**Product:** a seated trainer for the abdominal and back muscles, with adjustable resistance, a powered seat and a touch screen.

**Who needs it and why**
- Rehabilitation clinics and therapy practices, which train and measure patients with weak or painful backs.
- Many patients walk poorly. They must be able to sit down from one fully open side.

**Training**
- Resists bending forward and straightening up, each set separately, up to 440 N m about the hips at up to 60°/s.
- When the patient stops, no more than 50 N may remain on the back.
- Trunk range at least 30° forward and 25° back. Staff limit it by hand in steps of 15° or finer.
- Records force and angle, also with the trunk held still.

**Fit to the patient**
- Patients up to 150 kg.
- Seat height powered over at least 80 mm.
- Back and shoulder supports follow the trunk over at least 130 mm.
- Adjustable leg and foot supports each hold 1,000 N.
- Arm supports hold 100 N each. The screen's stand takes a 100 N push.

**Safety**
- After a power failure the patient sits up against 30 N m at most.
- Hand gaps to ISO 13854, electrical safety to IEC 60601-1.

**Installation**
- At most 1,650 mm long, 1,400 mm wide and 1,600 mm high in any position, and 300 kg.
- Indoors, 10 to 40 °C, wiped daily with disinfectant.
- 230 V through an IEC C14 inlet; electrical loads up to 200 W.
- Takes a 15.6 inch panel computer with VESA 100 mount.

**Volume and making**
- 120 a year.
- We cut, form, machine, weld, coat, upholster and assemble. Suppliers cover castings, mouldings, forgings, springs, electronics, hydraulics and drives.

# The design

**Loads behind the brief**

The back roller sits 315 to 465 mm along the lever from the hip axis, and the patient pushes across the lever. Full torque then means 440/0.465 = 946 N for a tall patient and 440/0.315 = 1,397 N for a short one. I size the structure for 1,400 N.

**1. Resistance that disappears when the patient stops**

- A weight stack on a 300 mm cam needs 440/0.3 = 1,467 N, or 150 kg. That is half the mass limit, and it pulls back when the patient stops.
- A geared motor must absorb 440 × 1.05 = 460 W at 60°/s, and a control fault could drive the patient.
- Oil pushed through a pressure valve only resists. I choose a double-acting cylinder with one proportional valve for each direction.

**2. One tower, one open side**

Two towers would remove the overhang but block the way to the seat. A single tower stands 550 mm to the patient's right. It sees 1,400 × 0.55 = 770 N m of twist, so posts, sole, ribs and two 2 mm covers form a closed shell. It encloses about 45,700 mm²: 770,000/(2 × 45,700 × 2) = 4.2 MPa of shear. The outer cover comes off for service; its 24 M6 screws clamp it on bare metal so that it still carries shear.

**3. Shaft, crank and cylinder**

- The 45 mm journals run in 6209 bearings. At the inner one the push bends the shaft with 1,400 × 0.4725 = 662 N m, or 74 MPa in C45.
- The crank is 75 mm long. With the lever fully back, the cylinder's line passes 56.3 mm from the axis: 440/0.0563 = 7.8 kN. A 32 mm bore with a 20 mm rod then sees 97 bar on the piston side and 160 bar on the rod side, against a rated 180.
- At 60°/s the flow is at most 3.8 l/min; the valves pass 12.
- The lever's hub sits on a 1:10 taper, drawn up by an M12 screw. The taper carries the torque and a key clocks it.

**4. Limits set by hand**

Two stop arms ride on the shaft and lock every 10° with an 8 mm pin. At 440 N m the pin carries 440/0.0775 = 5.7 kN, or 113 MPa in shear. Polyurethane pads soften the contact and a steel ledge takes an overload. For tests with the trunk held still, both valves shut.

**5. Supports that follow the trunk**

A clamped support would rub, because the back moves along the lever as the trunk bends. The shoulder unit therefore slides freely over 150 mm on two size 25 profile rails.

- The overhang twists the rails with 1,400 × 0.388 = 543 N m. Rails 71 mm apart take this as 3.8 kN a carriage. With the side load I estimate 8 kN on the worst one, against a static rating of 36.
- The roller's axle is 38 mm S355. Its weakest section is the short hollow beyond the inner core's end: 1,400 × 240/3,210 = 105 MPa.
- A 0.25 N/mm spring carries 193 N with the slide out and 232 N with it in, against a sliding weight estimated at 197 to 243 N. Its 198 coils of 2.2 mm wire close at about 440 mm, and 521 mm stay with the slide in. The wire then sees about 930 MPa, so it must be high-tensile drawn spring wire. With the lever upright the spring carries 11 to 50 N too little, so an empty slide sinks to its lower buffer until staff lift it.

**6. An empty lever that weighs nothing**

Two steel discs 336 mm from the axis balance most of the lever. The oil does the rest: 6.5 bar on the rod's 314 mm² gives 204 N, about 11 N m forward with the lever fully back.

**7. Seat, legs, feet and arms**

- A self-locking 3,000 N actuator lifts 1,500 N of patient plus the carrier over 100 mm. Two 25 mm shafts guide it. I estimate 250 N m on each, or 163 MPa, so they are pressed two diameters deep into steel sockets.
- The lumbar pad rises with the seat, and its track rollers bear on a rear upright.
- Locking gas springs, rigid to 10 kN, hold the leg roller and footrest. Their worst lever arms are 55.6 and 37.6 mm, so they hold 10,000 × 55.6/472 = 1,178 N and 10,000 × 37.6/275 = 1,367 N.
- Each armrest turns on its grip and locks with a 5 mm pin. 100 N at its tip, 271 mm out, puts 1.8 kN on the pin: 92 MPa.

**8. Screen, power and cables**

The screen's post screws to a tongue on the platform; without it the machine is 170 mm shorter for transport. A 24 V, 200 W medical supply and one controller sit in the tower. Two leads run under the deck, to the seat and the screen, and none crosses the lever's axis. Without current the valves open to 2 bar. A latching stop button cuts the seat and both valves.

**Making 120 a year**

At this volume I avoid casting and moulding tools for the structure.

- Frame, posts and arms: sawn tube with saddled ends, welded. S355 for most pieces that the patient loads, S235 for most of the rest.
- Plates, covers and housings: laser-cut, some then folded or rolled; mostly powder-coated.
- Shaft, hub, bearing plates and weights: turned. Crank, stop arms and valve block: milled.
- Rail, carriage and drum seats: milled after welding, since welding would pull them out of line.
- Pads: foam in wipe-clean vinyl, except the lumbar pad, which is moulded with its own skin, and the armrests' 6 mm foam pads.
- Bought: cylinder, valves, accumulator, rails, bearings, actuator, gas springs, encoder, supply, computer.

**Assembly and service**

1. Weld the drum, top tubes and ribs into a head, mill it, and weld it on the posts. Coat the frame, then fit feet and harness.
2. Put the cylinder into the tower, and crank, shaft and stops into the drum; press on the bearings and close the drum.
3. Fit valve block, hoses and electrics from the outer side. Turn the shaft to where the lever will be fully back, fill, bleed, and close the cover.
4. Weigh the slide together with the shoulder unit's parts and pick its spring. Fit slide and spring to the lever, screw the lever to its hub, and draw the hub onto the taper.
5. Add shoulder unit, column, seat, upright, leg supports and screen. Calibrate and test the earth.

**Check against the brief**

- 440 N m both ways at 60°/s: met by calculation, about 170 of 180 bar at the worst angle with the 6.5 bar preload. Oil temperature in long sessions: to be tested.
- At most 50 N left on the back: on the limit by calculation, to be tested. Across the back I expect up to 11 N m at the slide's ends, at most 11/0.315 = 35 N; to be tested. This also blurs the lightest settings. Along the back, with the slide in and the lever fully forward, the spring lifts with up to 232 − 197 = 35 N more than the slide weighs, and 35 N across and 35 N along make 50 N. With the slide out and the lever upright, it carries 243 − 193 = 50 N too little. Nothing is spare for the estimated weight, and 5% on the spring's force is up to 12 N, so each slide is weighed and its spring picked to suit. A closed valve also traps pressure, so the controller must open both as the patient stops; this has to be worked out.
- Trunk range: met, 36° forward and 30° back, in steps of 10°.
- Force and angle: two pressure transducers and an encoder; accuracy to be tested.
- Support travel 150 mm and seat travel 100 mm: met.
- 150 kg patient: to be tested. The weight with the carrier, about 1,700 N, is well within the actuator's 3,000 N, but an off-centre patient adds friction in the guides and bends their shafts.
- Leg and foot supports: met, 1,178 and 1,367 N. A hard push with both legs can exceed this, and the springs then yield.
- Arm supports: missed. They are strong enough; the armrest's 12 mm stem sees the most, about 165 of 355 MPa. But they hang on the free slide, whose spring has at most 35 N to spare, so 100 N presses the pads onto the patient's shoulders. The armrests must move to a fixed part, or the slide needs a brake that still lets it follow the trunk.
- Screen stand: met; 100 N at the screen's upper edge gives about 25 MPa in its posts and 33 MPa in the tongue, against 235.
- Open side: partly met. Nothing stands beside the seat on the left, but the left shoulder roll, grip and armrest hang there at chest height, and the patient has to pass them. The left shoulder bar must swing aside with all three and lock again for training; its hinge has to be worked out for the patient's push and the size limits, and the balance spring and counterweight matched to its weight.
- Power failure: 2 bar gives 12 N m, plus up to 11 N m of imbalance, so 23 N m. The cylinder's seals add to this and may take 7 N m, or 7/0.075 = 93 N; to be tested, and if they drag more, they must be changed.
- Hand gaps: missed. Grips and leg roller stay about 105 mm apart. With the slide in, the back roller's axis circles the lever's at 342 mm; with the seat raised, the lumbar pad's upper round lies 134 mm from that axis, so 342 − 134 − 70 − 31 = 107 mm stay free. A pad 62 mm taller would leave 26 mm. The low pad costs some support, which is to be tested. Lowered, the seat's carrier ends about 103 mm above its column; a cover 64 mm taller would leave 39 mm. But the counterweight passes the tower at 26 mm, the lever's lower end at about 51 mm, and as the seat sinks, the lumbar pad's shell closes on the rear upright's head to about 26 mm. With the slide in, its axle's collar ends 315 − 230 − 25 = 60 mm above the lever's casing. Each of these gaps clears a finger but not a hand; the risk is still to be assessed. The gaps behind the lumbar pad and under the axle's collar must be closed off, and a fixed guard must enclose the sweep of the counterweight and of the lever's lower end. The foot bar's right end passes the leg roller's arm at 266 − 40 − 222 = 4 mm and can shear a finger; it must be cut back or shielded. Whether 100 mm stay free where the lever leaves the guard, and under the right armrest, must still be checked.
- IEC 60601-1, 10 to 40 °C and daily disinfectant: to be tested.
- Size: met, about 1,470 × 1,215 × 1,430 mm with the armrests at their worst.
- Mass: 240 kg, met; to be confirmed by weighing.
- Supply: met, 7.3 A × 24 V = 175 W. C14 and VESA 100 fitted.

The model below doesn't have the guard, the closed gaps behind the lumbar pad and under the axle's collar, the safe foot bar, the held armrests or the swinging shoulder bar yet. All of these hold up its release, because people could get hurt.

design.py (build123d, millimetres) builds the pieces and their assembly, and ends with product, the parts list, where each made piece names the folder of its shop programs. Its other words: bodies: what moves as one, the first standing still; joins: how the copies of a body hold; joints: a tree, each at 0 in the pose drawn; stops: copies that meet at the end of a range; loops: pins that close a linkage; followers: pushed along until they touch; springs: their two ends; cables: drawn only; order: each copy with the way it comes from, and how far; show: about six seconds of the product at work; seat: steadied by a rider; in_place: wound, tied or threaded where it sits; carries: the load of its use; yearly: how many are made in a year; spec: the ratings, loads, sizes and flows of such a product; turn: leaves its place by turning; drives: what moves each axis; tools: tool points with their payload. Part 1 of 6:

FILE: design.py
"""Seated trunk flexion and extension trainer: hydraulic resistance, electric seat lift, touch screen.

x = 0 under the lever axis, +x toward the patient's back; y = 0 in the middle of the seat, +y toward the tower.
Angles about y count from upright, positive toward the back.
"""
import math
from collections import namedtuple
from functools import cache

from build123d import *


X, Y, Z = Vector(1, 0, 0), Vector(0, 1, 0), Vector(0, 0, 1)
SIDES = (-1, 1)  # the patient's left and right


def sin(a): return math.sin(math.radians(a))
def cos(a): return math.cos(math.radians(a))
def tan(a): return math.tan(math.radians(a))
def asin(v): return math.degrees(math.asin(v))
def acos(v): return math.degrees(math.acos(v))
def leg(hypotenuse, other): return math.sqrt(hypotenuse ** 2 - other ** 2)


LEAN, LEAN_FRONT, LEAN_BACK = 26.5, -36, 30  # lever; at any setting the grips end 100 short of the leg roller (ISO 13854)
SLIDE_AT, SLIDE_IN, SLIDE_OUT = 458, 315, 465  # back roller, along the lever
LIFT = 100  # seat stroke
LEG_AT, LEG_FRONT, LEG_BACK = -20.5, -25, 10  # leg roller's arm
FOOT_AT, FOOT_FRONT, FOOT_BACK = -32, -60, -15  # footrest
TILT_AT, TILT = -2, 6  # screen
STOP_AT, STOP_STEP, EXTENSION_SET, FLEXION_SET = 52, 10, 50, 30  # limit stops: both stand fully open
SWIVEL, SWIVEL_STEP = 80, 40  # armrests
PEDAL_TRAVEL, RELEASE_TRAVEL = 7, 10

# ---------------------------------------------------------------- stock sections
RIM_TUBE = dict(type="tube", d=50, wall=3)
YOKE_TUBE = dict(type="tube", d=38, wall=3.8)  # cold-drawn to EN 10305-1, ordered by its outside and its bore of 30.4 +-0.15
CORE_BAR = dict(type="round", d=30)
GRIP_TUBE = dict(type="tube", d=30, wall=2.5)
HEAD_TUBE = dict(type="tube", d=40, wall=3.8)  # likewise
BAR_TUBE = dict(type="tube", d=32, wall=3)
BRACE_TUBE = dict(type="tube", d=35, wall=2.5)
SLEEVE_TUBE = dict(type="tube", d=36, wall=3)
BOX_40 = dict(type="box", w=40, h=40, wall=3, r=5)
EDGE_BREAK = 0.3  # on cut edges of sheet and plate that a hand meets

# ---------------------------------------------------------------- platform
BASE_X, BASE_Z, BASE_HALF = -263, 33, 298  # middle of the platform, height of the rim's axis, half width
RIM_R = RIM_TUBE["d"] / 2
BASE_LOW, BASE_TOP = BASE_Z - RIM_R, BASE_Z + RIM_R
BOW_R, BOW_SHIFT, BOW_ANGLE, BOW_NOTCH_R = 480, 25, 84, 10
RAIL_W = 40
RAIL_Y, DECK_HALF = BASE_HALF - RAIL_W / 2, BASE_HALF - RAIL_W
DECK_T, DECK_TOP, MAT_T = 8, 57, 3
DECK_LOW = DECK_TOP - DECK_T
MEMBER_Z = DECK_LOW - BOX_40["h"] / 2
MEMBERS_X = (-560, -380, -200, 10, 95)
CAP_T, BOW_CAP = 2, (64, 50)
RAIL_FOOT = 360  # from the middle of the rail
CABLE_HOLE, HARNESS_HOLE, HAND_HOLE = 16, 20, 32  # the leads pass with their plugs on
HARNESS, HARNESS_PITCH, HARNESS_GLAND, MAINS_GLAND = (56, -52), 34, 20, 12  # two cables leave the tower here
BEAM_W, BEAM_FRONT, BEAM_FEET = 50, -430, (-412, -152, 152)
LINKS_X = (-410, 140)
INLET_X, INLET_W = (-400, -290), 60
HARNESS_X = 52  # and pass the right rail here
MAINS_X, MAINS_RISE, EARTH_RISE, EARTH_AT = -350, (32, 8), (110, -10), (104, 30)

# ---------------------------------------------------------------- screen and post
POST_X, POST_Y, POST_W, POST_LOW = -992, 55, 30, 17
POST_FOOT_D, POST_FOOT_T, POST_FOOT_TOP, POST_FOOT_STUD = 120, 3, 60, -36
POST_HAND_HOLE = ((8, 18), 44)  # under the cable's bend
TONGUE, TONGUE_START, TONGUE_SCREWS = (20, 30), 110, (125, 180)  # the post comes off the platform to go through a door
TILT_Z, EYE_D, EYE_END, TILT_W, TILT_NECK, TILT_HEEL = 899, 38, 72, 36, 22, (10, 20)
WASHER_T = 1.6  # ISO 7089 M8
FRICTION_D, TILT_PLAY, TILT_SLEEVE, DISC_SPRINGS, DISC_SPRING = 36, 0.6, (16, 35), 2, (0.9, 0.09)  # DIN 2093 A 16: thickness, and its cone at 1,000 N
RUNG, RUNG_CABLE = (20, 12), 26
RUNG_TOP = TILT_Z - TILT_HEEL[1] * cos(TILT) - TILT_HEEL[0] * sin(TILT)
RUNGS_Z = (225, 520, RUNG_TOP - RUNG[1] / 2)
PANEL_T, PANEL_W, PANEL_TOP = 1.5, 79, 878
SCREEN_W, SCREEN_H, SCREEN_D, SCREEN_BACK, SCREEN_T, GLASS_T = 390, 264, 37, 31, 2, 3
DISPLAY, DISPLAY_DROP, COMPUTER, STIFFENER_T = (345, 195), 6, (362, 212), 6  # 15.6 inch
TAPE_W, TAPE_T = 7, 1  # under the bezel
VESA, SCREEN_SCREW_Y, SCREEN_CABLE = 100, 10, (RUNG_CABLE, -50)  # VESA 100

# ---------------------------------------------------------------- tower
TOWER_Y, AXIS_Z = 550, 715
TOWER_HALF, TOWER_POST, TOWER_WALL, TOP_TUBE_END = 175, (30, 50), 4, 182
TOWER_INNER = TOWER_HALF - TOWER_POST[0]
DRUM_R, DRUM_T, DRUM_HALF, DRUM_SEAT_D = 100, 5, 90, 194
DRUM_WINDOW, DRUM_WINDOW_HALF = (110, 195), 28  # the piston rod passes here
DRUM_SCREWS, DRUM_SCREW_Y = (45, 170, 190, 315), 78  # the lower pair lies where a key reaches it behind the inner cover
COVER_R, COVER_T, COVER_TOP, COVER_GAP = 230, 2, 708, 4
COVER_CENTRE = COVER_R - DRUM_HALF
COVER_SEAT = COVER_CENTRE + TOWER_POST[1] / 2  # from the centre of a cover's arc to the posts' faces
COVER_FLAT, COVER_EDGE = 5, 174  # the outer cover runs straight so far before each flange, and ends here
SOLE_SCREWS, RIB_SCREWS, POST_SCREW_X, POST_SCREWS_Z = (11, 33), (29, 33), 165, range(90, 600, 72)  # the outer cover's; the first two are angles
SOLE_T = 12
SOLE_TOP = BASE_TOP + SOLE_T
BRACE_Z, BRACE_END, BRACE_PAD = 270, 568, (28, 60, 8)
ESTOP_AT, ESTOP_TUBE, ESTOP_END = (-153, 82, COVER_TOP - SOLE_T), dict(type="box", w=80, h=40, wall=3, r=5), 112  # the stop button, on the tower's outer shoulder
ESTOP_THREAD, ESTOP_DEPTH, ESTOP_RISE = (22, 1.5), 47, 39  # for a panel hole of 22.3 +0.4 to IEC 60947-5-1

# ---------------------------------------------------------------- main shaft, crank and limit stops
BEARING, BEARING_Y, SUPPORT_RING = (45, 85, 19), 68, (56, 3)  # 6209-2RS, and the ring that it bears on
SHAFT_D, JOURNAL_D, SHAFT_END_D, SHAFT_SHOULDER = 50, 45.01, 40, BEARING_Y - SUPPORT_RING[1]  # the journals are k5
HUB_SEAT, HUB_TAPER, ENCODER_SEAT = (95, 139), 1 / 10, (90.5, 117)  # the taper runs on from the journal without a step
Key = namedtuple("Key", "width height length floor roof z")  # DIN 6885; its seat's floor and its keyway's roof from the axis
CRANK_KEY, HUB_KEY = Key(14, 9, 40, 19.5, 28.8, 0), Key(12, 8, 32, 16.3, 24.6, 119)
PLATE_T, PLATE_LIP_D, INDEX_R, INDEX_WALL, INDEX_END = 24, 76, 77, 8, 39
PULLER_R, PIN_ACCESS, PIN_ACCESS_D = 62, 115, 20  # the rod's pin comes out through the outer plate at this angle of the crank
CRANK_R, CRANK_AHEAD, CRANK_HALF, CRANK_HUB_R, CRANK_EYE_R, CRANK_THROAT = 75, 100, 23, 38, 17, 36.5
CHEEK_GAP, PIN_D, PIN_HALF, EYE_BUSH = 10.5, 16, 27, (18, 20)
DOG_R, DOG_BAR, DOG_HALF, DOG_BOSS_R, DOG_PLAY = 52.5, (28, 16), 62.5, 22, 0.2
DOG_SCREW_Y, DOG_WALL, DOG_FLAT_R = 12, 10, 9  # two screws draw the dog against this wall of its slot
DOG_PAD, DOG_PAD_Y, PAD_SQUEEZE = (26, 12, 24), 38, 3  # squeezed so far, at about 200 N m, the pad lets the dog land on steel
DOWEL_OVER, DOWEL_UNDER = 0.012, 0.03  # an m6 dowel, and the reamer for its press fit
SPACER_T, SPACER_D = 6, 62
STOP_Y, STOP_ARM_T, STOP_HUB, STOP_HUB_R, STOP_HALF, STOP_LUG, STOP_BUSH = 29.2, 8, 35.5, 34, 14, (78, 93), (55, 30)
JAW_T, JAW_R, JAW_ROOT_R = 14, 68, 5.5
KNOB_Y, SLOT_W, INDEX_PIN = 47, 19, 8
STOP_PLUNGER = (16, INDEX_PIN, 8, 16, 10, 19, 8)  # thread, pin, travel, lengths of thread and collar, hexagon and its height
SHUTTER_T, SHUTTER_W, SHUTTER_ANGLE = 1, 28, 120
DOG_CLEAR = 60  # from the dog to the extension stop's knob, when they meet
DOG_AHEAD = STOP_AT - DOG_CLEAR - LEAN_BACK
JAWS = (-DOG_CLEAR, DOG_CLEAR + LEAN_BACK - LEAN_FRONT)  # where the dog stands at either end, from a stop's knob
SHAFT_TURN = 180 - LEAN_FRONT  # the keys lie this far round from the lever's x
DISC_Y, DISC_T, DISC_WALL = 95, 27, 5
READER_AT, READER_R, READER_PITCH, READER_CABLE_R = 250, 58, 28, 86

# ---------------------------------------------------------------- hydraulics and electrics
ANCHOR, PEDESTAL_W, PEDESTAL_T = (66, 315), 38, 12  # x and z of the cylinder's lower pin
CYLINDER_CLOSED, CYLINDER_STROKE, CYLINDER_PORTS, PORT_FACE = 345, 200, (38, 260), 31
BLEEDERS, BLEED_FACE = (39, 257), 28  # at the top of each chamber, with the lever fully back
G14, G18 = (13.2, 1.337), (9.7, 0.907)  # ISO 228: outside diameter and pitch
G14_STUD, G18_STUD, PORT_SPARE = 12, 8, 2  # ISO 1179 stud ends, and how much deeper their ports are tapped
BLOCK, BLOCK_AT = (130, 50, 70), (-50, -12)
VALVE_X, TANK_Z, PRESSURE_Z, BLOCK_SCREWS = 40, 51, 22, ((-20, 15), (20, -15))
STANDPIPE_L, ELBOW_TURN = 85, 40
TRAY_X, TRAY_Z, TRAY_Y, TRAY_T = (18, 143), (405, 595), -8, 3  # as seen from the right: the board faces the outer cover
SPINE, SPINE_SCREWS_Z = (24, 8), (425, 500, 575)
SUPPLY_AT, SUPPLY_HOLES = (69, 495), (100, 64)
BOARD, BOARD_AT, BOARD_HOLES, BOARD_T, STANDOFF = (100, 150), (71, 510), (90, 140), 1.6, (4.2, 12)
SOCKETS = {"supply": (-30, -62), "stop": (-17, -28.5), "seat": (20, -62), "screen": (38, -25), "flexion valve": (-43, 28), "extension valve": (-43, 52),
           "flexion pressure": (38, 12), "extension pressure": (38, 34), "encoder": (18, 62)}  # on the board
SOCKET_H = 11

# ---------------------------------------------------------------- lever: x across it, y along it
HUB_D, HUB_T, HUB_BOLTS, HUB_PCD = 200, 46, 6, 100
LEVER_BACK, LEVER_T = TOWER_Y - HUB_SEAT[0] - HUB_T, 12
LEVER_FACE = LEVER_BACK - LEVER_T
CAP_D, CAP_SPIGOT, CAP_RIM, CAP_GAP, HUB_COVER_T = 62, 50, 4, 0.2, 2
GUIDE_X, CASING_W, CASING_D, CASING_T, CASING_TOP, CASING_DROP = 134, 130, 50, 2.5, 230, 318
FILLER_T, FILLER_W, FILLER_SCREWS = 10, 13.5, (-35, 20)
WEIGHT_AT, WEIGHT_D, WEIGHT_INNER_T, WEIGHT_OUTER_T, WEIGHT_PCD = (-248, -226), 160, 65, 25, 100  # with the lever fully back
WEIGHT_ARM, WEIGHT_ARM_DROP = dict(type="rect", w=80, h=CASING_D), 30  # it is solid, and part of the counterweight
SLIDE_W, SLIDE_L, SLIDE_T, SLIDE_RIM, SLIDE_SKIN = 96, 548, 20, 20, 3
SLIDE_RIM_L, SLIDE_FOOT_W, SLIDE_FOOT = 235, 122, 248  # the box ends above the rails, and what stays inside the casing is wider
SLIDE_END_WALL, SLIDE_NOTCH, SLIDE_NOTCH_R = 12, (60, 12), 3  # the wall that closes the box, and its notch for the buffer
SLIDE_SPINE_W, SLIDE_SPINE_TOP = 40, 32
RAIL_H, RAIL_PITCH, RAIL_SCREWS, CARRIAGE_W, CARRIAGE_L, CARRIAGE_HOLES = 36, 60, 5, 48, 84, 35  # size 25 profile rail, low carriages
RAILS_X, RAIL_TOP_SCREW = (-35.5, 35.5), 30  # the pair takes the patient's overhung push as a couple
GROOVE_W, GROOVE_DEPTH, GROOVE_SHIFTS = 23.5, 2, (-0.25, 0)  # the front rail is pushed against its seat's rear wall, the rear one is located by the carriages
CARRIAGES = (432, 517)  # below the roller
CARRIAGE_SEAT, CARRIAGE_FLOAT, SEAT_CORNER_R = 8, 1, 8.5  # depth of their milled seats, and the rear pair's room beside the land between them
HEAD_BORE, HEAD_SINK = 11, 6.5  # counterbores for M6
GUIDE_ENDS = (SLIDE_IN - CARRIAGES[1] - CARRIAGE_L / 2, SLIDE_OUT - CARRIAGES[0] + CARRIAGE_L / 2)
GUIDE_MID, BUFFER_D, BUFFER_PIN, BUFFER_ASIDE = sum(GUIDE_ENDS) / 2, 16, (10, 36), 17
BUFFERS = [(GUIDE_X + RAILS_X[0] + s * BUFFER_ASIDE, end + s * BUFFER_D / 2) for s, end in zip(SIDES, GUIDE_ENDS)]
SLIDE_FACE = LEVER_FACE + GROOVE_DEPTH - RAIL_H + CARRIAGE_SEAT
BALANCE_LOW, BALANCE_HIGH = -250, 44  # the slide's spring: its seats on the lever and below the roller
BALANCE_SPRING = dict(wire=2.2, outer=19, active_coils=198, free_length=1432, fitted_length=SLIDE_AT - BALANCE_HIGH - BALANCE_LOW)
BALANCE_Z = LEVER_FACE - SLIDE_FACE - SLIDE_RIM / 2  # its axis over the lever's face
BALANCE_TUBE, BALANCE_ANCHOR, BALANCE_SCREW_X = dict(type="tube", d=14, wall=1.5), (32, 30, 15), 9

# ---------------------------------------------------------------- shoulder unit: x along the bars, z up their posts
YOKE_TURN, BAR_Y, BAR_Z, BAR_REAR = -15.5, 170, 134, 31
YOKE_R, COPE_LAND = YOKE_TUBE["d"] / 2, 10
ROLLER_D, BACK_ROLLER_HALF, ROLLER_DISC_D, ROLLER_DISC_T, VINYL_T = 140, 145, 78, 3, 1
SOCKET_MOUTH, CORE_ENDS, CORE_SCREWS = BACK_ROLLER_HALF + ROLLER_DISC_T, (-163, 240), (170, 220)
SOCKET_BORE, SOCKET_DEPTH, SOCKET_DRILL = 30.3, 95, (29, 97)
CORE_PIN, CORE_PIN_AT, SOCKET_SPOT = (10, 36), 202, (16, 1)  # a dowel through socket and core, and the spot faces for the screws
COLLAR_D, COLLAR_PROUD, COLLAR_R = 50, 3, 5  # where the axle is welded into the slide
PAD_D, PAD_REAR, PAD_FRONT, PAD_FLAT, PAD_NOSE, PAD_RAMP, PAD_DISC_T = 112, -84, -324, 30, 42, 22, 8
GRIP_START, GRIP_BEND, GRIP_R, GRIP_END, GRIP_LEAN, GRIP_SCREW, INSERT_L = -40, -428, 60, -271.9, 58, -60, 36
SLEEVE_X, SLEEVE_BORE, SLEEVE_NOTCH, SLEEVE_PIN_D, PLUNGER_X, STEM_X = (-378, -272), 30.25, 5, 4, -353, -316
GRIP_COLLAR_L, GRIP_CAP_L = 10, 8
SLEEVE_PLAY, INDEX_SINK = GRIP_END - SLEEVE_X[1], 6.2  # the plunger finds its hole at either end of the play
STEM_D, STEM_DROP, STEM_R, STEM_END = 12, 118, 18, -420
ARMREST = ((-334, -21), (-438, 0), (-434, 172), (-362, 78), (-334, 0))  # along the stem, and down the slope
ARMREST_SLOPE, ARMREST_T, ARMREST_PAD_T, ARMREST_R = 48, 3, 6, 9
BOSS_D, BOSS_H = 16, 14.5
ARM_PLUNGER = (10, 5, 5, 17, 0, 13, 6)

# ---------------------------------------------------------------- seat, column and lumbar support
COLUMN_X, COLUMN_D, COLUMN_T, COLUMN_TOP = -91, 200, 2, 245  # the lowered seat's carrier stays over 100 above it (ISO 13854)
LIFT_TUBE, LIFT_TUBE_LOW = dict(type="tube", d=180, wall=3), 78
FLANGE_T, FLANGE_SCREW, SKIRT_SCREW, RING_T, RING_GAP = 15, 55, 20, 3, 2
GUIDE_Y, GUIDE_D, GUIDE_TOP, GUIDE_BUSH_D, GUIDE_DISCS_Z, GUIDE_DISC_T, GUIDE_WINDOW = 63, 25, 375, 28, (84, 255), 12, (-23, 102, 56)
GUIDE_SOCKET_D, GUIDE_SOCKET_L, GUIDE_WELD_ROOM = 40, 50, 6  # the sockets hold the shafts over two diameters, and hang through the deck
ACTUATOR_Z, ACTUATOR_L, ACTUATOR_CABLE, TAB_T = 90, 270, -41, 6
ACTUATOR_SLOT = 7  # both its forks are ordered so wide: they float on plate as it is rolled and coated
SEAT_AT, SEAT_TILT = (12, 407), 12.5  # middle of the seat's round rear edge
SEAT_T, SEAT_L, SEAT_W, SEAT_BOW_R, SEAT_EDGE_R = 60, 343, 420, 560, 18
SEAT_BOARD, SEAT_BOARD_X, SEAT_BOARD_T, SEAT_OPENING = (290, 350), -150, 15, (230, 260)
SEAT_SCREWS, SEAT_OPENING_R = (190, 210), 15
SEAT_PLATE_X, SEAT_PLATE_W, SEAT_PLATE_T, SEAT_PLATE_HOLE = (-275, 5), 260, 8, 166
SEAT_PLATE_LOW = VINYL_T - SEAT_T / 2 - WASHER_T - SEAT_PLATE_T
COLUMN_ON_SEAT = (COLUMN_X - SEAT_AT[0] - SEAT_PLATE_LOW * sin(SEAT_TILT)) / cos(SEAT_TILT)
LIFT_TUBE_TOP = SEAT_AT[1] - COLUMN_ON_SEAT * sin(SEAT_TILT) + SEAT_PLATE_LOW * cos(SEAT_TILT)
CHEEK_X, CHEEK_T, CHEEK_LOW, ROOT, ROOT_X = (-22, 31), 6, -62, (25, 20), 18
BRACKET_W, BRACKET_T, BRACKET_R, BRACKET_X, BRACKET_KNEE, BRACKET_END = 120, 10, 12, 100, 40, 152
BRACKET_START, BRACKET_LOW = ROOT_X + ROOT[0] / 2, SEAT_PLATE_LOW - ROOT[1] / 2
LUMBAR_AT, LUMBAR_R, LUMBAR_T, LUMBAR_ENDS = (286, 592), 206, 62, (150, 200)  # centre of its arc; angles from +x upward; the back roller passes over 100 from its top
LUMBAR_WIDTHS, LUMBAR_EDGE_R = ((-102, 112), (-40, 125), (196, 88)), 8  # height above the arc's centre, half width
SHELL_T, SHELL_W, SHELL_ENDS, SHELL_SCREWS, SHELL_SCREW_Y = 3, 150, (151, 194), (157, 173), 46
SHELL_R = LUMBAR_R - LUMBAR_T / 2
UPRIGHT_X, UPRIGHT, UPRIGHT_TOP, UPRIGHT_HEAD = 160, (35, 130), 662, 67
UPRIGHT_FOOT_X, UPRIGHT_FOOT_T, UPRIGHT_SET, UPRIGHT_SCREWS = 14, 12, 1.5, [(x, y) for x in (52, 138) for y in (-40, 40)]
BOX_W, BOX_TOP, BOX_T = 124, 214, 3
HATCH_AT, HATCH_WINDOW, HATCH_LAP, HATCH_T = (83, 122), (110, 84), 16, 1.5  # a key reaches the upright's screws here
RUNNER_Z, RUNNER_D, RUNNER_W, RUNNER_BLOCK = 475, 24, 15, (20, 16, 78)  # NATR 8 track rollers that run on the upright

# ---------------------------------------------------------------- leg roller and footrest
PIVOT_X, PIVOT_Z, PIVOT_BLOCK, PIVOT_STEP, PIVOT_D, PIVOT_BORE = -607, 113, 40, 1, 20, 20.25
BUSH_D, BUSH_FLANGE, PIVOT_PLAY = 23, 1.5, 0.5
ARM_T = 35
LEG_Y, LEG_W, LEG_L, LEG_PIVOT_HALF, LEG_ROLLER_HALF = 266, 80, 472, 44, 215
FOOT_W, FOOT_L, FOOT_PIVOT_HALF, FOOT_T, FOOT_COLLAR_HALF, FOOT_BAR_HALF = 100, 275, 70, 3, 65, 222
LUG_W, LUG_T, LUG_RISE, LUG_GAP, LUG_PIN, LUG_TAIL = 24, 6, 15, 11, 10, 50
SPRING_SEAT_D, SPRING_SEAT_X = 52, -632
LEG_SPRING_Y, LEG_SPRING_LOW, LEG_SPRING_HIGH = 274, (-675, BASE_TOP + LUG_RISE), (-ARM_T / 2 - LUG_RISE, 280)
FOOT_SPRING_LOW, FOOT_SPRING_HIGH = (-641, DECK_TOP + LUG_T + LUG_RISE), (ARM_T / 2 - FOOT_T - LUG_RISE, 242)
SPRING_HEAD, RELEASE_DROP, RELEASE_L, BUTTON_DROP, BUTTON_OUT = 34, 18, 112, 11.5, 17
PEDAL_AT, PEDAL_W, PEDAL_L, PEDAL_T, PEDAL_R, PEDAL_STUD, PEDAL_TOE, PEDAL_LUG_Y = (28, 259.5), 80, 46, 3, 5.5, 31.5, 37.5, 33.8
GUARD_W, GUARD_REACH, GUARD_T, GUARD_SLOPE = 70, 36, 4, 22


# ================================================================ features that many pieces share
Length = namedtuple("Length", "section start end axis mitres bevels", defaults=("Z", (0, 0), (0, 0)))  # a sawn length of stock
Turning = namedtuple("Turning", "outside inside grooves", defaults=((), ()))  # (radius, z) with z rising; grooves (diameter, from, to)
Drilling = namedtuple("Drilling", "at along d depth kind pitch sink blind", defaults=("plain", 0, 0, False))
ACROSS = {"X": Plane.YZ, "Y": Plane.ZX, "Z": Plane.XY}
PITCH = {3: 0.5, 4: 0.7, 5: 0.8, 6: 1, 8: 1.25, 10: 1.5, 12: 1.75}
CLEAR = {3: 3.4, 4: 4.5, 5: 5.5, 6: 6.6, 8: 9, 10: 11, 12: 13.5}
UP = (Align.CENTER, Align.CENTER, Align.MIN)
LOW = (Align.MIN, Align.MIN)


def at(origin, z=Z, x=None):
    return Location(Plane(origin, x_dir=x, z_dir=z))


def side(y):
    """Places a piece that is drawn as seen from the left: its z grows from y toward the viewer."""
    return at((0, y, 0), -Y, X)


def radial(angle):
    """The direction that leans by angle from upright toward the back."""
    return Vector(sin(angle), 0, cos(angle))


def polar(r, angle):
    return r * cos(angle), r * sin(angle)


def plain(at, along, d, depth, blind=False):
    return Drilling(Vector(at), Vector(along), d, depth, blind=blind)


def pointed(at, along, d, depth):
    """A blind hole that ends in the drill's point."""
    return Drilling(Vector(at), Vector(along), d, depth, "pointed", blind=True)


def sunk(at, along, m, depth):
    """Clearance and countersink for ISO 10642."""
    return Drilling(Vector(at), Vector(along), CLEAR[m], depth, sink=round(2.24 * m, 1))


def tapped(at, along, m, depth, blind=False, pitch=0):
    return Drilling(Vector(at), Vector(along), m, depth, "tapped", pitch or PITCH[m], blind=blind)


def reamed(at, along, d, depth, blind=False):
    return Drilling(Vector(at), Vector(along), d, depth, "reamed", blind=blind)


def rod(start, along, d, length, mode=Mode.ADD):
    with Locations(at(start, along)):
        Cylinder(d / 2, length, align=UP, mode=mode)


def drill(holes):
    for hole in holes:
        rod(hole.at - hole.along * 0.01, hole.along, hole.d, hole.depth + 0.01 + (0 if hole.blind else 1), Mode.SUBTRACT)
        if hole.kind == "tapped" and hole.blind:  # the core hole runs on under the thread
            rod(hole.at, hole.along, round(hole.d - hole.pitch, 1), hole.depth + 2 * hole.pitch, Mode.SUBTRACT)
        if hole.blind and hole.kind in ("pointed", "reamed"):
            with Locations(at(hole.at + hole.along * hole.depth, hole.along)):
                Cone(hole.d / 2, 0, 0.3 * hole.d, align=UP, mode=Mode.SUBTRACT)
        if hole.sink:
            with Locations(at(hole.at, hole.along)):
                Cone(hole.sink / 2, hole.d / 2, (hole.sink - hole.d) / 2, align=UP, mode=Mode.SUBTRACT)


def cope(centre, along, d):
    """The saddle by which a tube's end sits on a round one."""
    with Locations(at(centre, along)):
        Cylinder(d / 2, 400, mode=Mode.SUBTRACT)


def profile(section, plane=Plane.XY):
    with BuildSketch(plane) as sketch:
        if "d" in section:
            Circle(section["d"] / 2)
            if "wall" in section:
                Circle(section["d"] / 2 - section["wall"], mode=Mode.SUBTRACT)
        elif "wall" in section:
            w, h, wall, r = (section[key] for key in ("w", "h", "wall", "r"))
            RectangleRounded(w, h, r)
            RectangleRounded(w - 2 * wall, h - 2 * wall, r - wall, mode=Mode.SUBTRACT)
        else:
            Rectangle(section["w"], section["h"])
    return sketch.sketch


def stock(length):
    plane, spare = ACROSS[length.axis], 60 * any(length.mitres + length.bevels)
    extrude(profile(length.section, plane.offset(length.start - spare)), amount=length.end - length.start + 2 * spare, dir=plane.z_dir)
    if spare:
        for place, mitre, bevel, keep in zip((length.start, length.end), length.mitres, length.bevels, (Keep.TOP, Keep.BOTTOM)):
            split(bisect_by=Plane(plane.z_dir * place, z_dir=plane.z_dir - plane.x_dir * tan(mitre) - plane.y_dir * tan(bevel)), keep=keep)


def spin(points, mode=Mode.ADD):
    """Revolves an outline of (radius, z) about z."""
    with BuildSketch(Plane.XZ) as outline:
        Polygon(*points, align=None)
    revolve(outline.sketch, axis=Axis.Z, mode=mode)


def turn(turning):
    low, high = turning.outside[0][1], turning.outside[-1][1]
    inside = list(turning.inside) or [(0, low), (0, high)]
    inside = [(0, low)] * (inside[0][1] > low) + inside + [(0, high)] * (inside[-1][1] < high)
    spin([*turning.outside, *inside[::-1]])
    for d, start, end in turning.grooves:
        spin([(d / 2, start), (d, start), (d, end), (d / 2, end)], Mode.SUBTRACT)


def barrel(d, start, end, edge=0.5):
    """Outline of a round with both edges broken."""
    return [(d / 2 - edge, start), (d / 2, start + edge), (d / 2, end - edge), (d / 2 - edge, end)]


def bore(d, start, end, edge=0.5):
    """Outline of a bore with a lead-in at both mouths."""
    return [(d / 2 + edge, start), (d / 2, start + edge), (d / 2, end - edge), (d / 2 + edge, end)]


def channel(plane, width, depth, t):
    """Section of a folded U with an inside radius of one thickness: the web's outside lies on y = 0, the flanges rise to depth."""
    with BuildSketch(plane) as section:
        with Locations((0, depth)):
            RectangleRounded(width, 2 * depth, 2 * t)
            RectangleRounded(width - 2 * t, 2 * (depth - t), t, mode=Mode.SUBTRACT)
            Rectangle(2 * width, 2 * depth, align=(Align.CENTER, Align.MIN), mode=Mode.SUBTRACT)
    return section.sketch


def sector(plane, inner, outer, start, end):
    with BuildSketch(plane) as section:
        with BuildLine():
            for r in (inner, outer):
                ThreePointArc(polar(r, start), polar(r, (start + end) / 2), polar(r, end))
            for angle in (start, end):
                Line(polar(inner, angle), polar(outer, angle))
        make_face()
    return section.sketch


def wrap(circles):
    """Adds the outline that a band would take round the circles (x, y, r), given anticlockwise."""
    touches = []
    for (xa, ya, ra), (xb, yb, rb) in zip(circles, circles[1:] + circles[:1]):
        out = math.degrees(math.atan2(yb - ya, xb - xa) - math.acos((ra - rb) / math.hypot(xb - xa, yb - ya)))
        touches += [Vector(xa, ya) + polar(ra, out), Vector(xb, yb) + polar(rb, out)]
    Polygon(*[(p.X, p.Y) for p in touches], align=None)
    for x, y, r in circles:
        with Locations((x, y)):
            Circle(r)


def break_edges(skin):
    """Chamfers the cut edges that bound these faces of a sheet."""
    edges = [edge for face in skin for edge in face.edges()]
    chamfer([edge for edge in edges if edges.count(edge) == 1], EDGE_BREAK)


def near(shapes, *points):
    return [min(shapes, key=lambda shape: (shape.center() - Vector(point)).length) for point in points]


# ================================================================ platform
def rail_plan():
    """Seen from above, about the middle of the platform: the room that the right rail takes, out to the crests of both bows."""
    with BuildSketch() as plan:
        with Locations((0, DECK_HALF)):
            Rectangle(3 * BOW_R, 2 * RAIL_W, align=(Align.CENTER, Align.MIN))
        with BuildSketch(mode=Mode.INTERSECT):
            SlotCenterToCenter(2 * BOW_SHIFT, 2 * BOW_R)
        fillet(plan.vertices().group_by(Axis.Y)[0], BOW_NOTCH_R)
    return plan.sketch


def bow_path():
    with BuildLine() as path:
        CenterArc((0, 0), BOW_R, -BOW_ANGLE / 2, BOW_ANGLE)
    return path.wire()


def rolled_bow():
    with BuildPart() as part:
        sweep(profile(RIM_TUBE, Plane(polar(BOW_R, -BOW_ANGLE / 2), z_dir=polar(1, 90 - BOW_ANGLE / 2))), bow_path())
    return part.part


def bow(holes):
    room, rolled = rail_plan().moved(Location((-BOW_SHIFT, 0))), rolled_bow()
    with BuildPart() as part:
        add(rolled)
        Box(3 * BOW_R, 2 * BASE_HALF, 4 * RIM_R, mode=Mode.INTERSECT)
        for seat in (room, room.mirror(Plane.XZ)):
            extrude(seat, amount=2 * RIM_R, both=True, mode=Mode.SUBTRACT)
        drill(holes)
    return part.part


FRONT_BOW_HOLES = [plain((BOW_R + RIM_R, 0, 0), -X, CABLE_HOLE, 2 * RIM_R)]


def make_front_bow():
    return bow(FRONT_BOW_HOLES)


def make_rear_bow():
    return bow([])


def make_bow_cap():
    with BuildPart() as cap:
        with BuildSketch():
            Ellipse(BOW_CAP[0] / 2, BOW_CAP[1] / 2)
        extrude(amount=CAP_T)
    return cap.part


RAIL = Length(dict(type="box", w=RAIL_W, h=2 * RIM_R, wall=3, r=5), -BOW_R + 55, BOW_R - 55, "X")
FOOT_NUT_D = 13  # rivet nut M10
LEFT_RAIL_HOLES = [hole for s in SIDES for hole in (plain((s * RAIL_FOOT, 0, -RIM_R), Z, FOOT_NUT_D, 3), plain((s * RAIL_FOOT, 0, RIM_R), -Z, 9, 3))]  # a key reaches each foot from above
RIGHT_RAIL_HOLES = [*LEFT_RAIL_HOLES, plain((HARNESS_X - BASE_X, RAIL_W / 2, 0), -Y, HARNESS_HOLE, RAIL_W)]


def rail(holes):
    room = rail_plan().moved(Location((0, -RAIL_Y)))
    with BuildPart() as part:
        stock(RAIL)
        extrude(room, amount=2 * RIM_R, both=True, mode=Mode.INTERSECT)
        drill(holes)
    return part.part


def make_left_rail():
    return rail(LEFT_RAIL_HOLES)


def make_right_rail():
    return rail(RIGHT_RAIL_HOLES)


CROSS_MEMBER = Length(BOX_40, -DECK_HALF, DECK_HALF, "Y")
CROSS_MEMBER_HOLES = [plain((BOX_40["h"] / 2, 0, 0), -X, HARNESS_HOLE, BOX_40["h"])]


def make_cross_member():
    with BuildPart() as member:
        stock(CROSS_MEMBER)
        drill(CROSS_MEMBER_HOLES)
    return member.part


def blocks_y(middle, half):
    return [middle + s * (half + BUSH_FLANGE + PIVOT_PLAY + PIVOT_BLOCK / 2) for s in SIDES]


BLOCKS_Y = blocks_y(0, FOOT_PIVOT_HALF) + blocks_y(LEG_Y, LEG_PIVOT_HALF)  # the last one stands on the tower's floor plate
FLANGE_SCREWS = [(sx * FLANGE_SCREW, sy * FLANGE_SCREW) for sx in SIDES for sy in SIDES]
DECK_HOLES = [*[tapped((COLUMN_X + x, y, DECK_T), -Z, 8, DECK_T) for x, y in FLANGE_SCREWS], *[tapped((*p, DECK_T), -Z, 10, DECK_T) for p in UPRIGHT_SCREWS]]


def deck_plan(inset, half):
    """Adds the deck's outline, which runs inset inside the crests of the bows."""
    with Locations((BASE_X, 0)):
        SlotCenterToCenter(2 * BOW_SHIFT, 2 * (BOW_R - inset))
        Rectangle(3 * BOW_R, 2 * half, mode=Mode.INTERSECT)


def make_deck_plate():
    with BuildPart() as deck:
        with BuildSketch():
            deck_plan(leg(RIM_R, DECK_LOW - BASE_Z), DECK_HALF)
            with Locations((COLUMN_X + ACTUATOR_CABLE, 0)):
                Circle(CABLE_HOLE / 2, mode=Mode.SUBTRACT)
            with Locations(*[(COLUMN_X, s * GUIDE_Y) for s in SIDES]):  # for the guide sockets and their welds
                Circle(GUIDE_SOCKET_D / 2 + GUIDE_WELD_ROOM, mode=Mode.SUBTRACT)
        extrude(amount=DECK_T)
        drill(DECK_HOLES)
    return deck.part


def make_deck_mat():
    with BuildPart() as mat:
        with BuildSketch():
            deck_plan(8, DECK_HALF - 0.5)
            with Locations((COLUMN_X, 0)):
                Circle(COLUMN_D / 2 + 0.5, mode=Mode.SUBTRACT)
                Rectangle(UPRIGHT_X - COLUMN_X, BOX_W + 1, align=(Align.MIN, Align.CENTER), mode=Mode.SUBTRACT)
            with Locations((UPRIGHT_X + UPRIGHT[0] / 2, 0)):
                RectangleRounded(UPRIGHT[0] + 2 * UPRIGHT_SET, UPRIGHT[1] + 1, 4, mode=Mode.SUBTRACT)
            with Locations(*[(PIVOT_X, y) for y in BLOCKS_Y[:3]]):
                RectangleRounded(PIVOT_BLOCK + 6, PIVOT_BLOCK + 6, 3, mode=Mode.SUBTRACT)
            with Locations((SPRING_SEAT_X, 0)):
                Circle(SPRING_SEAT_D / 2 + 4, mode=Mode.SUBTRACT)
        extrude(amount=MAT_T)
    return mat.part


BEAM_IN = TOWER_Y - BEAM_W / 2
FRONT_LINK = Length(BOX_40, BASE_HALF, BEAM_IN, "Y")
REAR_LINK = Length(BOX_40, BASE_HALF + CAP_T, BEAM_IN, "Y")
LINK_HOLES = [plain((0, TOWER_Y - 100, -BOX_40["w"] / 2), Z, 6, 3)]  # vent


def make_front_link():
    with BuildPart() as link:
        stock(FRONT_LINK)
        drill(LINK_HOLES)
    return link.part


def make_rear_link():
    with BuildPart() as link:
        stock(REAR_LINK)
        drill(LINK_HOLES)
    return link.part


def make_floor_plate():
    rear, front, step = LINKS_X[1] + BOX_40["h"] / 2, PIVOT_X - PIVOT_BLOCK / 2 - 3, LINKS_X[1] - BOX_40["h"]
    with BuildPart() as plate:
        with BuildSketch():
            Polygon((front, BASE_HALF), (step, BASE_HALF), (step, REAR_LINK.start), (rear, REAR_LINK.start), (rear, BEAM_IN),
                    (BEAM_FRONT, BEAM_IN), (front, BLOCKS_Y[3] + PIVOT_BLOCK), align=None)
            with Locations((HARNESS[0], TOWER_Y + HARNESS[1])):
                SlotCenterToCenter(HARNESS_PITCH, 2 * HARNESS_HOLE, mode=Mode.SUBTRACT)
        extrude(amount=DECK_T)
    return plate.part


FLOOR_BEAM = Length(dict(type="box", w=BEAM_W, h=2 * RIM_R, wall=3, r=5), BEAM_FRONT, TOWER_HALF, "X")
FLOOR_BEAM_HOLES = [*[plain((x, 0, -RIM_R), Z, FOOT_NUT_D, 3) for x in BEAM_FEET],
                    plain((MAINS_X, BEAM_W / 2, 0), -Y, CABLE_HOLE, 3), *[plain((*p, RIM_R), -Z, CABLE_HOLE, 3) for p in (MAINS_RISE, EARTH_RISE)],
                    *[plain((x, 0, -RIM_R), Z, HAND_HOLE, 3) for x in (MAINS_X, MAINS_RISE[0], EARTH_RISE[0])]]  # under each bend of the leads


def make_floor_beam():
    with BuildPart() as beam:
        stock(FLOOR_BEAM)
        drill(FLOOR_BEAM_HOLES)
    return beam.part


def make_beam_cap():
    with BuildPart() as cap:
        with BuildSketch():
            RectangleRounded(BEAM_W, 2 * RIM_R, 5)
        extrude(amount=CAP_T)
    return cap.part


INLET_BOX = Length(dict(type="box", w=INLET_W, h=2 * RIM_R, wall=2, r=4), *INLET_X, "X")
INLET_BOX_HOLES = [plain((MAINS_X, -INLET_W / 2, 0), Y, CABLE_HOLE, 2)]
INLET_CUT = (47.5, 27.5)  # IEC 60320 C14 with switch and fuse


def make_inlet_box():
    with BuildPart() as box:
        stock(INLET_BOX)
        drill(INLET_BOX_HOLES)
    return box.part


def inlet_end(window):
    with BuildPart() as plate:
        with BuildSketch():
            RectangleRounded(INLET_W, 2 * RIM_R, 4)
            if window:
                RectangleRounded(*INLET_CUT, 2, mode=Mode.SUBTRACT)
        extrude(amount=CAP_T)
    return plate.part


def make_inlet_plate():
    return inlet_end(True)


def make_inlet_cap():
    return inlet_end(False)


# ================================================================ screen post
BOW_FRONT = BASE_X - BOW_SHIFT - BOW_R - POST_X  # the front bow's crest, from the post
OUTRIGGER = Length(dict(type="box", w=80, h=40, wall=3, r=5), 44, BOW_FRONT - 14, "X")
OUTRIGGER_SIDE, OUTRIGGER_WALL = OUTRIGGER.section["w"] / 2, OUTRIGGER.section["wall"]
OUTRIGGER_HOLES = [plain((x, OUTRIGGER_SIDE, 0), -Y, CLEAR[8], OUTRIGGER_WALL) for x in TONGUE_SCREWS]
TONGUE_Y = OUTRIGGER_SIDE - OUTRIGGER_WALL
TONGUE_HOLES = [tapped((x, 0, 0), Z, 8, TONGUE[0]) for x in TONGUE_SCREWS]


def make_outrigger():
    with BuildPart() as outrigger:
        stock(OUTRIGGER)
        cope((0, 0, 0), Z, POST_FOOT_D)
        cope((BOW_FRONT, 0, 0), Y, 2 * RIM_R)
        drill(OUTRIGGER_HOLES)
    return outrigger.part


def make_post_tongue():
    """Welded to the front bow. The outrigger slips over it, and two screws draw its right wall against it."""
    with BuildPart() as tongue:
        with BuildSketch():
            Polygon(*[(x, s * half) for s in SIDES for x, half in ((TONGUE_START, TONGUE[1] / 2 - 3), (TONGUE_START + 6, TONGUE[1] / 2), (BOW_FRONT, TONGUE[1] / 2))[::-s]], align=None)
            with Locations((BOW_FRONT + BOW_R - leg(BOW_R, TONGUE_Y - TONGUE[0]), 0)):
                Circle(RIM_R, mode=Mode.SUBTRACT)
        extrude(amount=TONGUE[0])
        drill(TONGUE_HOLES)
    return tongue.part


POST_FOOT = Length(dict(type="tube", d=POST_FOOT_D, wall=POST_FOOT_T), BASE_LOW + POST_FOOT_T, POST_FOOT_TOP - POST_FOOT_T)
POST_NOTCH = asin((POST_W / 2 + 0.2) / (POST_FOOT_D / 2 - POST_FOOT_T))  # half its angle
POST_WINDOW = (36, 30)  # angle and height; the screen's cable passes here


def make_post_foot():
    """Rolled from sheet; its seam lies inside the outrigger."""
    with BuildPart() as ring:
        stock(POST_FOOT)
        for a in (90, 270):  # notches for the two posts
            extrude(sector(Plane.XY.offset(POST_LOW), POST_FOOT_D / 4, POST_FOOT_D, a - POST_NOTCH, a + POST_NOTCH), amount=POST_FOOT_TOP, dir=Z, mode=Mode.SUBTRACT)
        extrude(sector(Plane.XY.offset(BASE_Z), POST_FOOT_D / 4, POST_FOOT_D, -POST_WINDOW[0] / 2, POST_WINDOW[0] / 2), amount=POST_WINDOW[1] / 2, both=True, mode=Mode.SUBTRACT)
    return ring.part


def make_post_foot_sole():
    with BuildPart() as sole:
        with BuildSketch():
            Circle(POST_FOOT_D / 2)
            with Locations((POST_FOOT_STUD, 0)):
                Circle(FOOT_NUT_D / 2, mode=Mode.SUBTRACT)
            with Locations(POST_HAND_HOLE[0]):
                Circle(POST_HAND_HOLE[1] / 2, mode=Mode.SUBTRACT)
        extrude(amount=POST_FOOT_T)
    return sole.part


def make_post_foot_lid():
    with BuildPart() as lid:
        with BuildSketch():
            Circle(POST_FOOT_D / 2)
            with Locations(*[(0, s * POST_Y) for s in SIDES]):
                RectangleRounded(POST_W + 0.2, POST_W + 0.2, 3, mode=Mode.SUBTRACT)
            with Locations((0, RUNG_CABLE)):
                Circle(CABLE_HOLE / 2, mode=Mode.SUBTRACT)
        extrude(amount=POST_FOOT_T)
    return lid.part


SCREEN_POST = Length(dict(type="box", w=POST_W, h=POST_W, wall=2, r=3), POST_LOW, TILT_Z - 12)


def make_screen_post():
    with BuildPart() as post:
        stock(SCREEN_POST)
        cope((0, 0, TILT_Z), Y, EYE_D)
    return post.part


POST_RUNG = Length(dict(type="rect", w=RUNG[1], h=RUNG[0]), POST_W / 2 - POST_Y, POST_Y - POST_W / 2, "Y")
POST_RUNG_HOLES = [tapped((RUNG[0] / 2, 0, 0), -X, 4, RUNG[0]), plain((0, RUNG_CABLE, RUNG[1] / 2), -Z, CABLE_HOLE, RUNG[1])]


def make_post_rung():
    with BuildPart() as rung:
        stock(POST_RUNG)
        drill(POST_RUNG_HOLES)
    return rung.part


def post_panel(cable):
    with BuildPart() as panel:
        with BuildSketch():
            with Locations((0, POST_FOOT_TOP + 0.5)):
                Rectangle(PANEL_W, PANEL_TOP - POST_FOOT_TOP - 0.5, align=(Align.CENTER, Align.MIN))
            with Locations(*[(0, z) for z in RUNGS_Z]):
                Circle(CLEAR[4] / 2, mode=Mode.SUBTRACT)
            if cable:  # behind the screen
                with Locations((RUNG_CABLE, TILT_Z + SCREEN_CABLE[1])):
                    Circle(CABLE_HOLE / 2, mode=Mode.SUBTRACT)
        extrude(amount=PANEL_T)
    return panel.part


def make_post_panel():
    return post_panel(True)

def make_post_back():
    return post_panel(False)


EYE_IN = TILT_W / 2 + WASHER_T
PLAIN_EYE, TAPPED_EYE = (Turning(barrel(EYE_D, start, EYE_END, 1)) for start in (EYE_IN + TILT_PLAY, EYE_IN))
PLAIN_EYE_HOLES = [plain((0, 0, EYE_END), -Z, TILT_SLEEVE[0] + 0.5, EYE_END - EYE_IN - TILT_PLAY)]
TAPPED_EYE_HOLES = [tapped((0, 0, EYE_IN), Z, 8, 18, blind=True),
                    *[pointed((*polar(r, angle), EYE_END), -Z, d, 4) for r, angle, d in ((14, 90, 5), (12, 0, 3), (12, 180, 3))]]  # they hold it in the welding jig


def make_plain_tilt_eye():
    """Guides the sleeve through which the bolt and its disc springs squeeze the tilt block against the other eye."""
    with BuildPart() as eye:
        turn(PLAIN_EYE)
        drill(PLAIN_EYE_HOLES)
    return eye.part


def make_tapped_tilt_eye():
    with BuildPart() as eye:
        turn(TAPPED_EYE)
        drill(TAPPED_EYE_HOLES)
    return eye.part


TILT_BLOCK_HOLES = [plain((0, 0, TILT_W), -Z, 8.2, TILT_W), *[tapped((SCREEN_BACK, 0, TILT_W / 2 + s * SCREEN_SCREW_Y), -X, 5, 12, blind=True) for s in SIDES]]


def make_tilt_block():
    with BuildPart() as block:
        with BuildSketch() as outline:
            Circle(EYE_D / 2)
            Rectangle(SCREEN_BACK, TILT_NECK, align=(Align.MIN, Align.CENTER))
            heel, shoulder = TILT_HEEL, polar(EYE_D / 2, -35)  # the heel meets the top rung at both ends of the tilt
            Polygon((-shoulder[0], shoulder[1]), (-heel[0], -heel[1]), (heel[0], -heel[1]), shoulder, align=None)
            fillet(near(outline.vertices(), *[(EYE_D / 2 - 3, s * TILT_NECK / 2) for s in SIDES]), 7)
        extrude(amount=TILT_W)
        drill(TILT_BLOCK_HOLES)
    return block.part


def make_screen_housing():
    bend = 2 * SCREEN_T
    with BuildPart() as tray:
        for plane, width, length, side_length in ((Plane.YZ, SCREEN_H, SCREEN_W, SCREEN_W - 2 * SCREEN_T - 1), (Plane.XZ, SCREEN_W, SCREEN_H, SCREEN_H - 1)):
            with BuildPart() as bends:
                extrude(channel(plane, width, 2 * bend, SCREEN_T), amount=length / 2 - bend, both=True)
                break_edges(bends.faces().filter_by(plane, reverse=True))
            with BuildPart() as flanges:  # the side flanges close the corners
                with BuildSketch(plane):
                    with Locations(*[(s * (width - SCREEN_T) / 2, bend) for s in SIDES]):
                        Rectangle(SCREEN_T, SCREEN_D - bend, align=(Align.CENTER, Align.MIN))
                extrude(amount=side_length / 2, both=True)
                break_edges(flanges.faces().filter_by(Axis((0, 0, 0), plane.x_dir)))
        with BuildSketch():
            with Locations(*[(s * 125, z) for s in SIDES for z in (-95, 95)]):  # vents
                with GridLocations(10, 0, 7, 1):
                    SlotOverall(30, 3, rotation=90)
        extrude(amount=SCREEN_T, mode=Mode.SUBTRACT)
        chamfer([edge for wire in tray.faces().sort_by(Axis.Z)[0].inner_wires() for edge in wire.edges()], EDGE_BREAK)
        with BuildSketch():
            with GridLocations(VESA, VESA, 2, 2):
                Circle(CLEAR[4] / 2)
            with GridLocations(2 * SCREEN_SCREW_Y, 0, 2, 1):
                Circle(CLEAR[5] / 2)
            with Locations(SCREEN_CABLE):
                Circle(CABLE_HOLE / 2)
        extrude(amount=SCREEN_T, mode=Mode.SUBTRACT)
    return tray.part


STIFFENER_HOLES = [sunk((s * SCREEN_SCREW_Y, 0, STIFFENER_T), -Z, 5, STIFFENER_T) for s in SIDES]


def make_screen_stiffener():
    """Carries the computer on the tilt block; the thin housing is clamped between them."""
    with BuildPart() as plate:
        with BuildSketch():
            RectangleRounded(VESA + 18, VESA + 18, 8)
            with GridLocations(VESA, VESA, 2, 2):
                Circle(CLEAR[4] / 2, mode=Mode.SUBTRACT)
            with Locations((SCREEN_CABLE[0], SCREEN_CABLE[1] - 10)):
                SlotCenterToCenter(20, CABLE_HOLE + 8, rotation=90, mode=Mode.SUBTRACT)
        extrude(amount=STIFFENER_T)
        drill(STIFFENER_HOLES)
    return plate.part


def make_screen_bezel():
    with BuildPart() as bezel:
        with BuildSketch():
            RectangleRounded(SCREEN_W - 2, SCREEN_H - 2, 2)
            with Locations((0, -DISPLAY_DROP)):
                Rectangle(DISPLAY[0] + 0.6, DISPLAY[1] + 0.6, mode=Mode.SUBTRACT)
        extrude(amount=GLASS_T)
    return bezel.part


def make_bezel_tape():
    """Double-sided acrylic foam tape. It gives as the bezel grows more than the computer's aluminium frame."""
    with BuildPart() as tape:
        with BuildSketch():
            RectangleRounded(*COMPUTER, 2)
            RectangleRounded(*[size - 2 * TAPE_W for size in COMPUTER], 2, mode=Mode.SUBTRACT)
        extrude(amount=TAPE_T)
    return tape.part


# ================================================================ tower
# Posts, sole, ribs and both covers make one closed shell, which takes the patient's overhung push in shear and torsion.
POST_SECTION = dict(type="box", w=TOWER_POST[0], h=TOWER_POST[1], wall=TOWER_WALL, r=6)
TOWER_LEG, TOWER_POST_X = Length(POST_SECTION, BASE_TOP, AXIS_Z - 9), (TOWER_HALF + TOWER_INNER) / 2


def post_threads(s):
    return [tapped((s * (POST_SCREW_X - TOWER_POST_X), TOWER_POST[1] / 2, z), -Y, 6, TOWER_WALL) for z in POST_SCREWS_Z]


FRONT_POST_HOLES = post_threads(-1)
REAR_POST_HOLES = [*post_threads(1), plain((TOWER_POST[0] / 2, 0, BRACE_Z), -X, 11, TOWER_WALL)]  # rivet nut M8


def tower_post(holes):
    with BuildPart() as post:
        stock(TOWER_LEG)
        cope((0, 0, AXIS_Z), X, 2 * RIM_R)
        drill(holes)
    return post.part


def make_front_post():
    return tower_post(FRONT_POST_HOLES)


def make_rear_post():
    return tower_post(REAR_POST_HOLES)


TOP_TUBE = Length(RIM_TUBE, DRUM_R - 4, TOP_TUBE_END, "X")


def make_top_tube():
    with BuildPart() as tube:
        stock(TOP_TUBE)
        cope((0, 0, 0), Y, 2 * DRUM_R)
    return tube.part


SLOT_OVER, DRUM_SEAT_L = asin((STOP_PLUNGER[0] + 2) / 2 / (DRUM_R - DRUM_T)), PLATE_T + 0.5


def make_drum():
    """Rolled from sheet. Its seam, on x, lies behind the front top tube; z points to the seat.
    The seats for the bearing plates are milled, with 2 of stock a side, once the top tubes and ribs are welded on and before this head goes on the posts."""
    def opening(start, end, middle, width):
        extrude(sector(Plane.XY.offset(middle), DRUM_R - 2 * DRUM_T, DRUM_R + DRUM_T, 270 - end, 270 - start), amount=width / 2, both=True, mode=Mode.SUBTRACT)
    with BuildPart() as drum:
        stock(Length(dict(d=2 * DRUM_R, wall=DRUM_T), -DRUM_HALF, DRUM_HALF))
        for s in SIDES:
            rod(Z * s * DRUM_HALF, Z * -s, DRUM_SEAT_D, DRUM_SEAT_L, Mode.SUBTRACT)
        opening(*DRUM_WINDOW, 0, 2 * DRUM_WINDOW_HALF)
        opening(STOP_AT - EXTENSION_SET - SLOT_OVER, STOP_AT + SLOT_OVER, -KNOB_Y, SLOT_W)
        opening(STOP_AT - SLOT_OVER, STOP_AT + FLEXION_SET + SLOT_OVER, KNOB_Y, SLOT_W)
        drill([plain((*polar(DRUM_R, 270 - a), s * DRUM_SCREW_Y), polar(-1, 270 - a), CLEAR[6], DRUM_T) for a in DRUM_SCREWS for s in SIDES])
    return drum.part


def cover_thread(angle):
    """Where a screw of the outer cover enters the sole or a rib."""
    out = Vector(sin(angle), cos(angle))
    return tapped(Vector(0, -COVER_CENTRE, SOLE_T / 2) + out * (COVER_R - COVER_T), -out, 6, 12, blind=True)


BLOCK_FIXINGS = [(BLOCK_AT[0] + x, BLOCK_AT[1] + y) for x, y in BLOCK_SCREWS]
MAINS_GLANDS, HARNESS_GLANDS = [MAINS_RISE, EARTH_RISE], [(HARNESS[0] + s * HARNESS_PITCH / 2, HARNESS[1]) for s in SIDES]
SOLE_HOLES = [*[cover_thread(s * a) for s in SIDES for a in SOLE_SCREWS], *[tapped((*p, SOLE_T), -Z, 6, SOLE_T) for p in BLOCK_FIXINGS],
              *[tapped((*p, SOLE_T), -Z, m, SOLE_T, pitch=1.5) for m, places in ((MAINS_GLAND, MAINS_GLANDS), (HARNESS_GLAND, HARNESS_GLANDS)) for p in places],
              tapped((*EARTH_AT, SOLE_T), -Z, 5, SOLE_T)]


def make_tower_sole():
    with BuildPart() as sole:
        with BuildSketch():
            Rectangle(2 * TOWER_INNER, 2 * DRUM_HALF)
            for s in SIDES:
                with Locations((0, s * COVER_CENTRE)):
                    Circle(COVER_R - COVER_T, mode=Mode.INTERSECT)
            with Locations((0, 55)):  # air comes in from below
                with GridLocations(24, 0, 5, 1):
                    SlotOverall(26, 11, rotation=90, mode=Mode.SUBTRACT)
        extrude(amount=SOLE_T)
        drill(SOLE_HOLES)
    return sole.part


RIB_HOLES = [cover_thread(a) for a in RIB_SCREWS]


def rib(holes):
    """Closes the tower's top between drum, top tube and cover."""
    start = (leg(DRUM_R, AXIS_Z - COVER_TOP), leg(RIM_R, AXIS_Z - COVER_TOP))
    with BuildPart() as part:
        with BuildSketch():
            with Locations(start):
                Rectangle(TOWER_INNER - start[0], DRUM_HALF, align=LOW)
            with Locations((0, -COVER_CENTRE)):
                Circle(COVER_R - COVER_T, mode=Mode.INTERSECT)
        extrude(amount=SOLE_T)
        drill(holes)
    return part.part


def make_cover_rib():
    return rib(RIB_HOLES)


def make_inner_rib():
    return rib([])


COVER_HALF = acos(COVER_SEAT / (COVER_R - COVER_T))


def drum_notch():
    """Takes the drum's room out of a cover, with the edge square to the sheet."""
    skin = Face.extrude(Edge.make_circle(COVER_R - COVER_T / 2, Plane.XY.offset(AXIS_Z), -COVER_HALF, COVER_HALF), Z * -2 * DRUM_R)
    thicken(skin & Solid.make_cylinder(DRUM_R + COVER_GAP, 2 * COVER_R, Plane(Z * AXIS_Z, z_dir=X)), COVER_T, both=True, mode=Mode.SUBTRACT)


def make_tower_cover():
    """The inner one, stitch-welded to posts, sole and ribs."""
    with BuildPart() as cover:
        extrude(sector(Plane.XY.offset(BASE_TOP), COVER_R - COVER_T, COVER_R, -COVER_HALF, COVER_HALF), amount=COVER_TOP - BASE_TOP, dir=Z)
        drum_notch()
    return cover.part


FLANGE_BEND_AT = math.hypot(COVER_R + COVER_T, COVER_FLAT)  # from the centre of the outer cover's arc to that of a flange's bend
ROLLED_HALF = acos((COVER_SEAT + 2 * COVER_T) / FLANGE_BEND_AT) - asin(COVER_FLAT / FLANGE_BEND_AT)
COVER_FLANGE = COVER_EDGE - leg(FLANGE_BEND_AT, COVER_SEAT + 2 * COVER_T)
OUTER_COVER_HOLES = [*[plain((COVER_SEAT + COVER_T, s * POST_SCREW_X, z), -X, CLEAR[6], COVER_T) for s in SIDES for z in POST_SCREWS_Z],
                     *[plain((*polar(COVER_R, s * a), z), polar(-1, s * a), CLEAR[6], COVER_T)
                       for z, angles in ((BASE_TOP + SOLE_T / 2, SOLE_SCREWS), (COVER_TOP - SOLE_T / 2, RIB_SCREWS)) for s in SIDES for a in angles]]
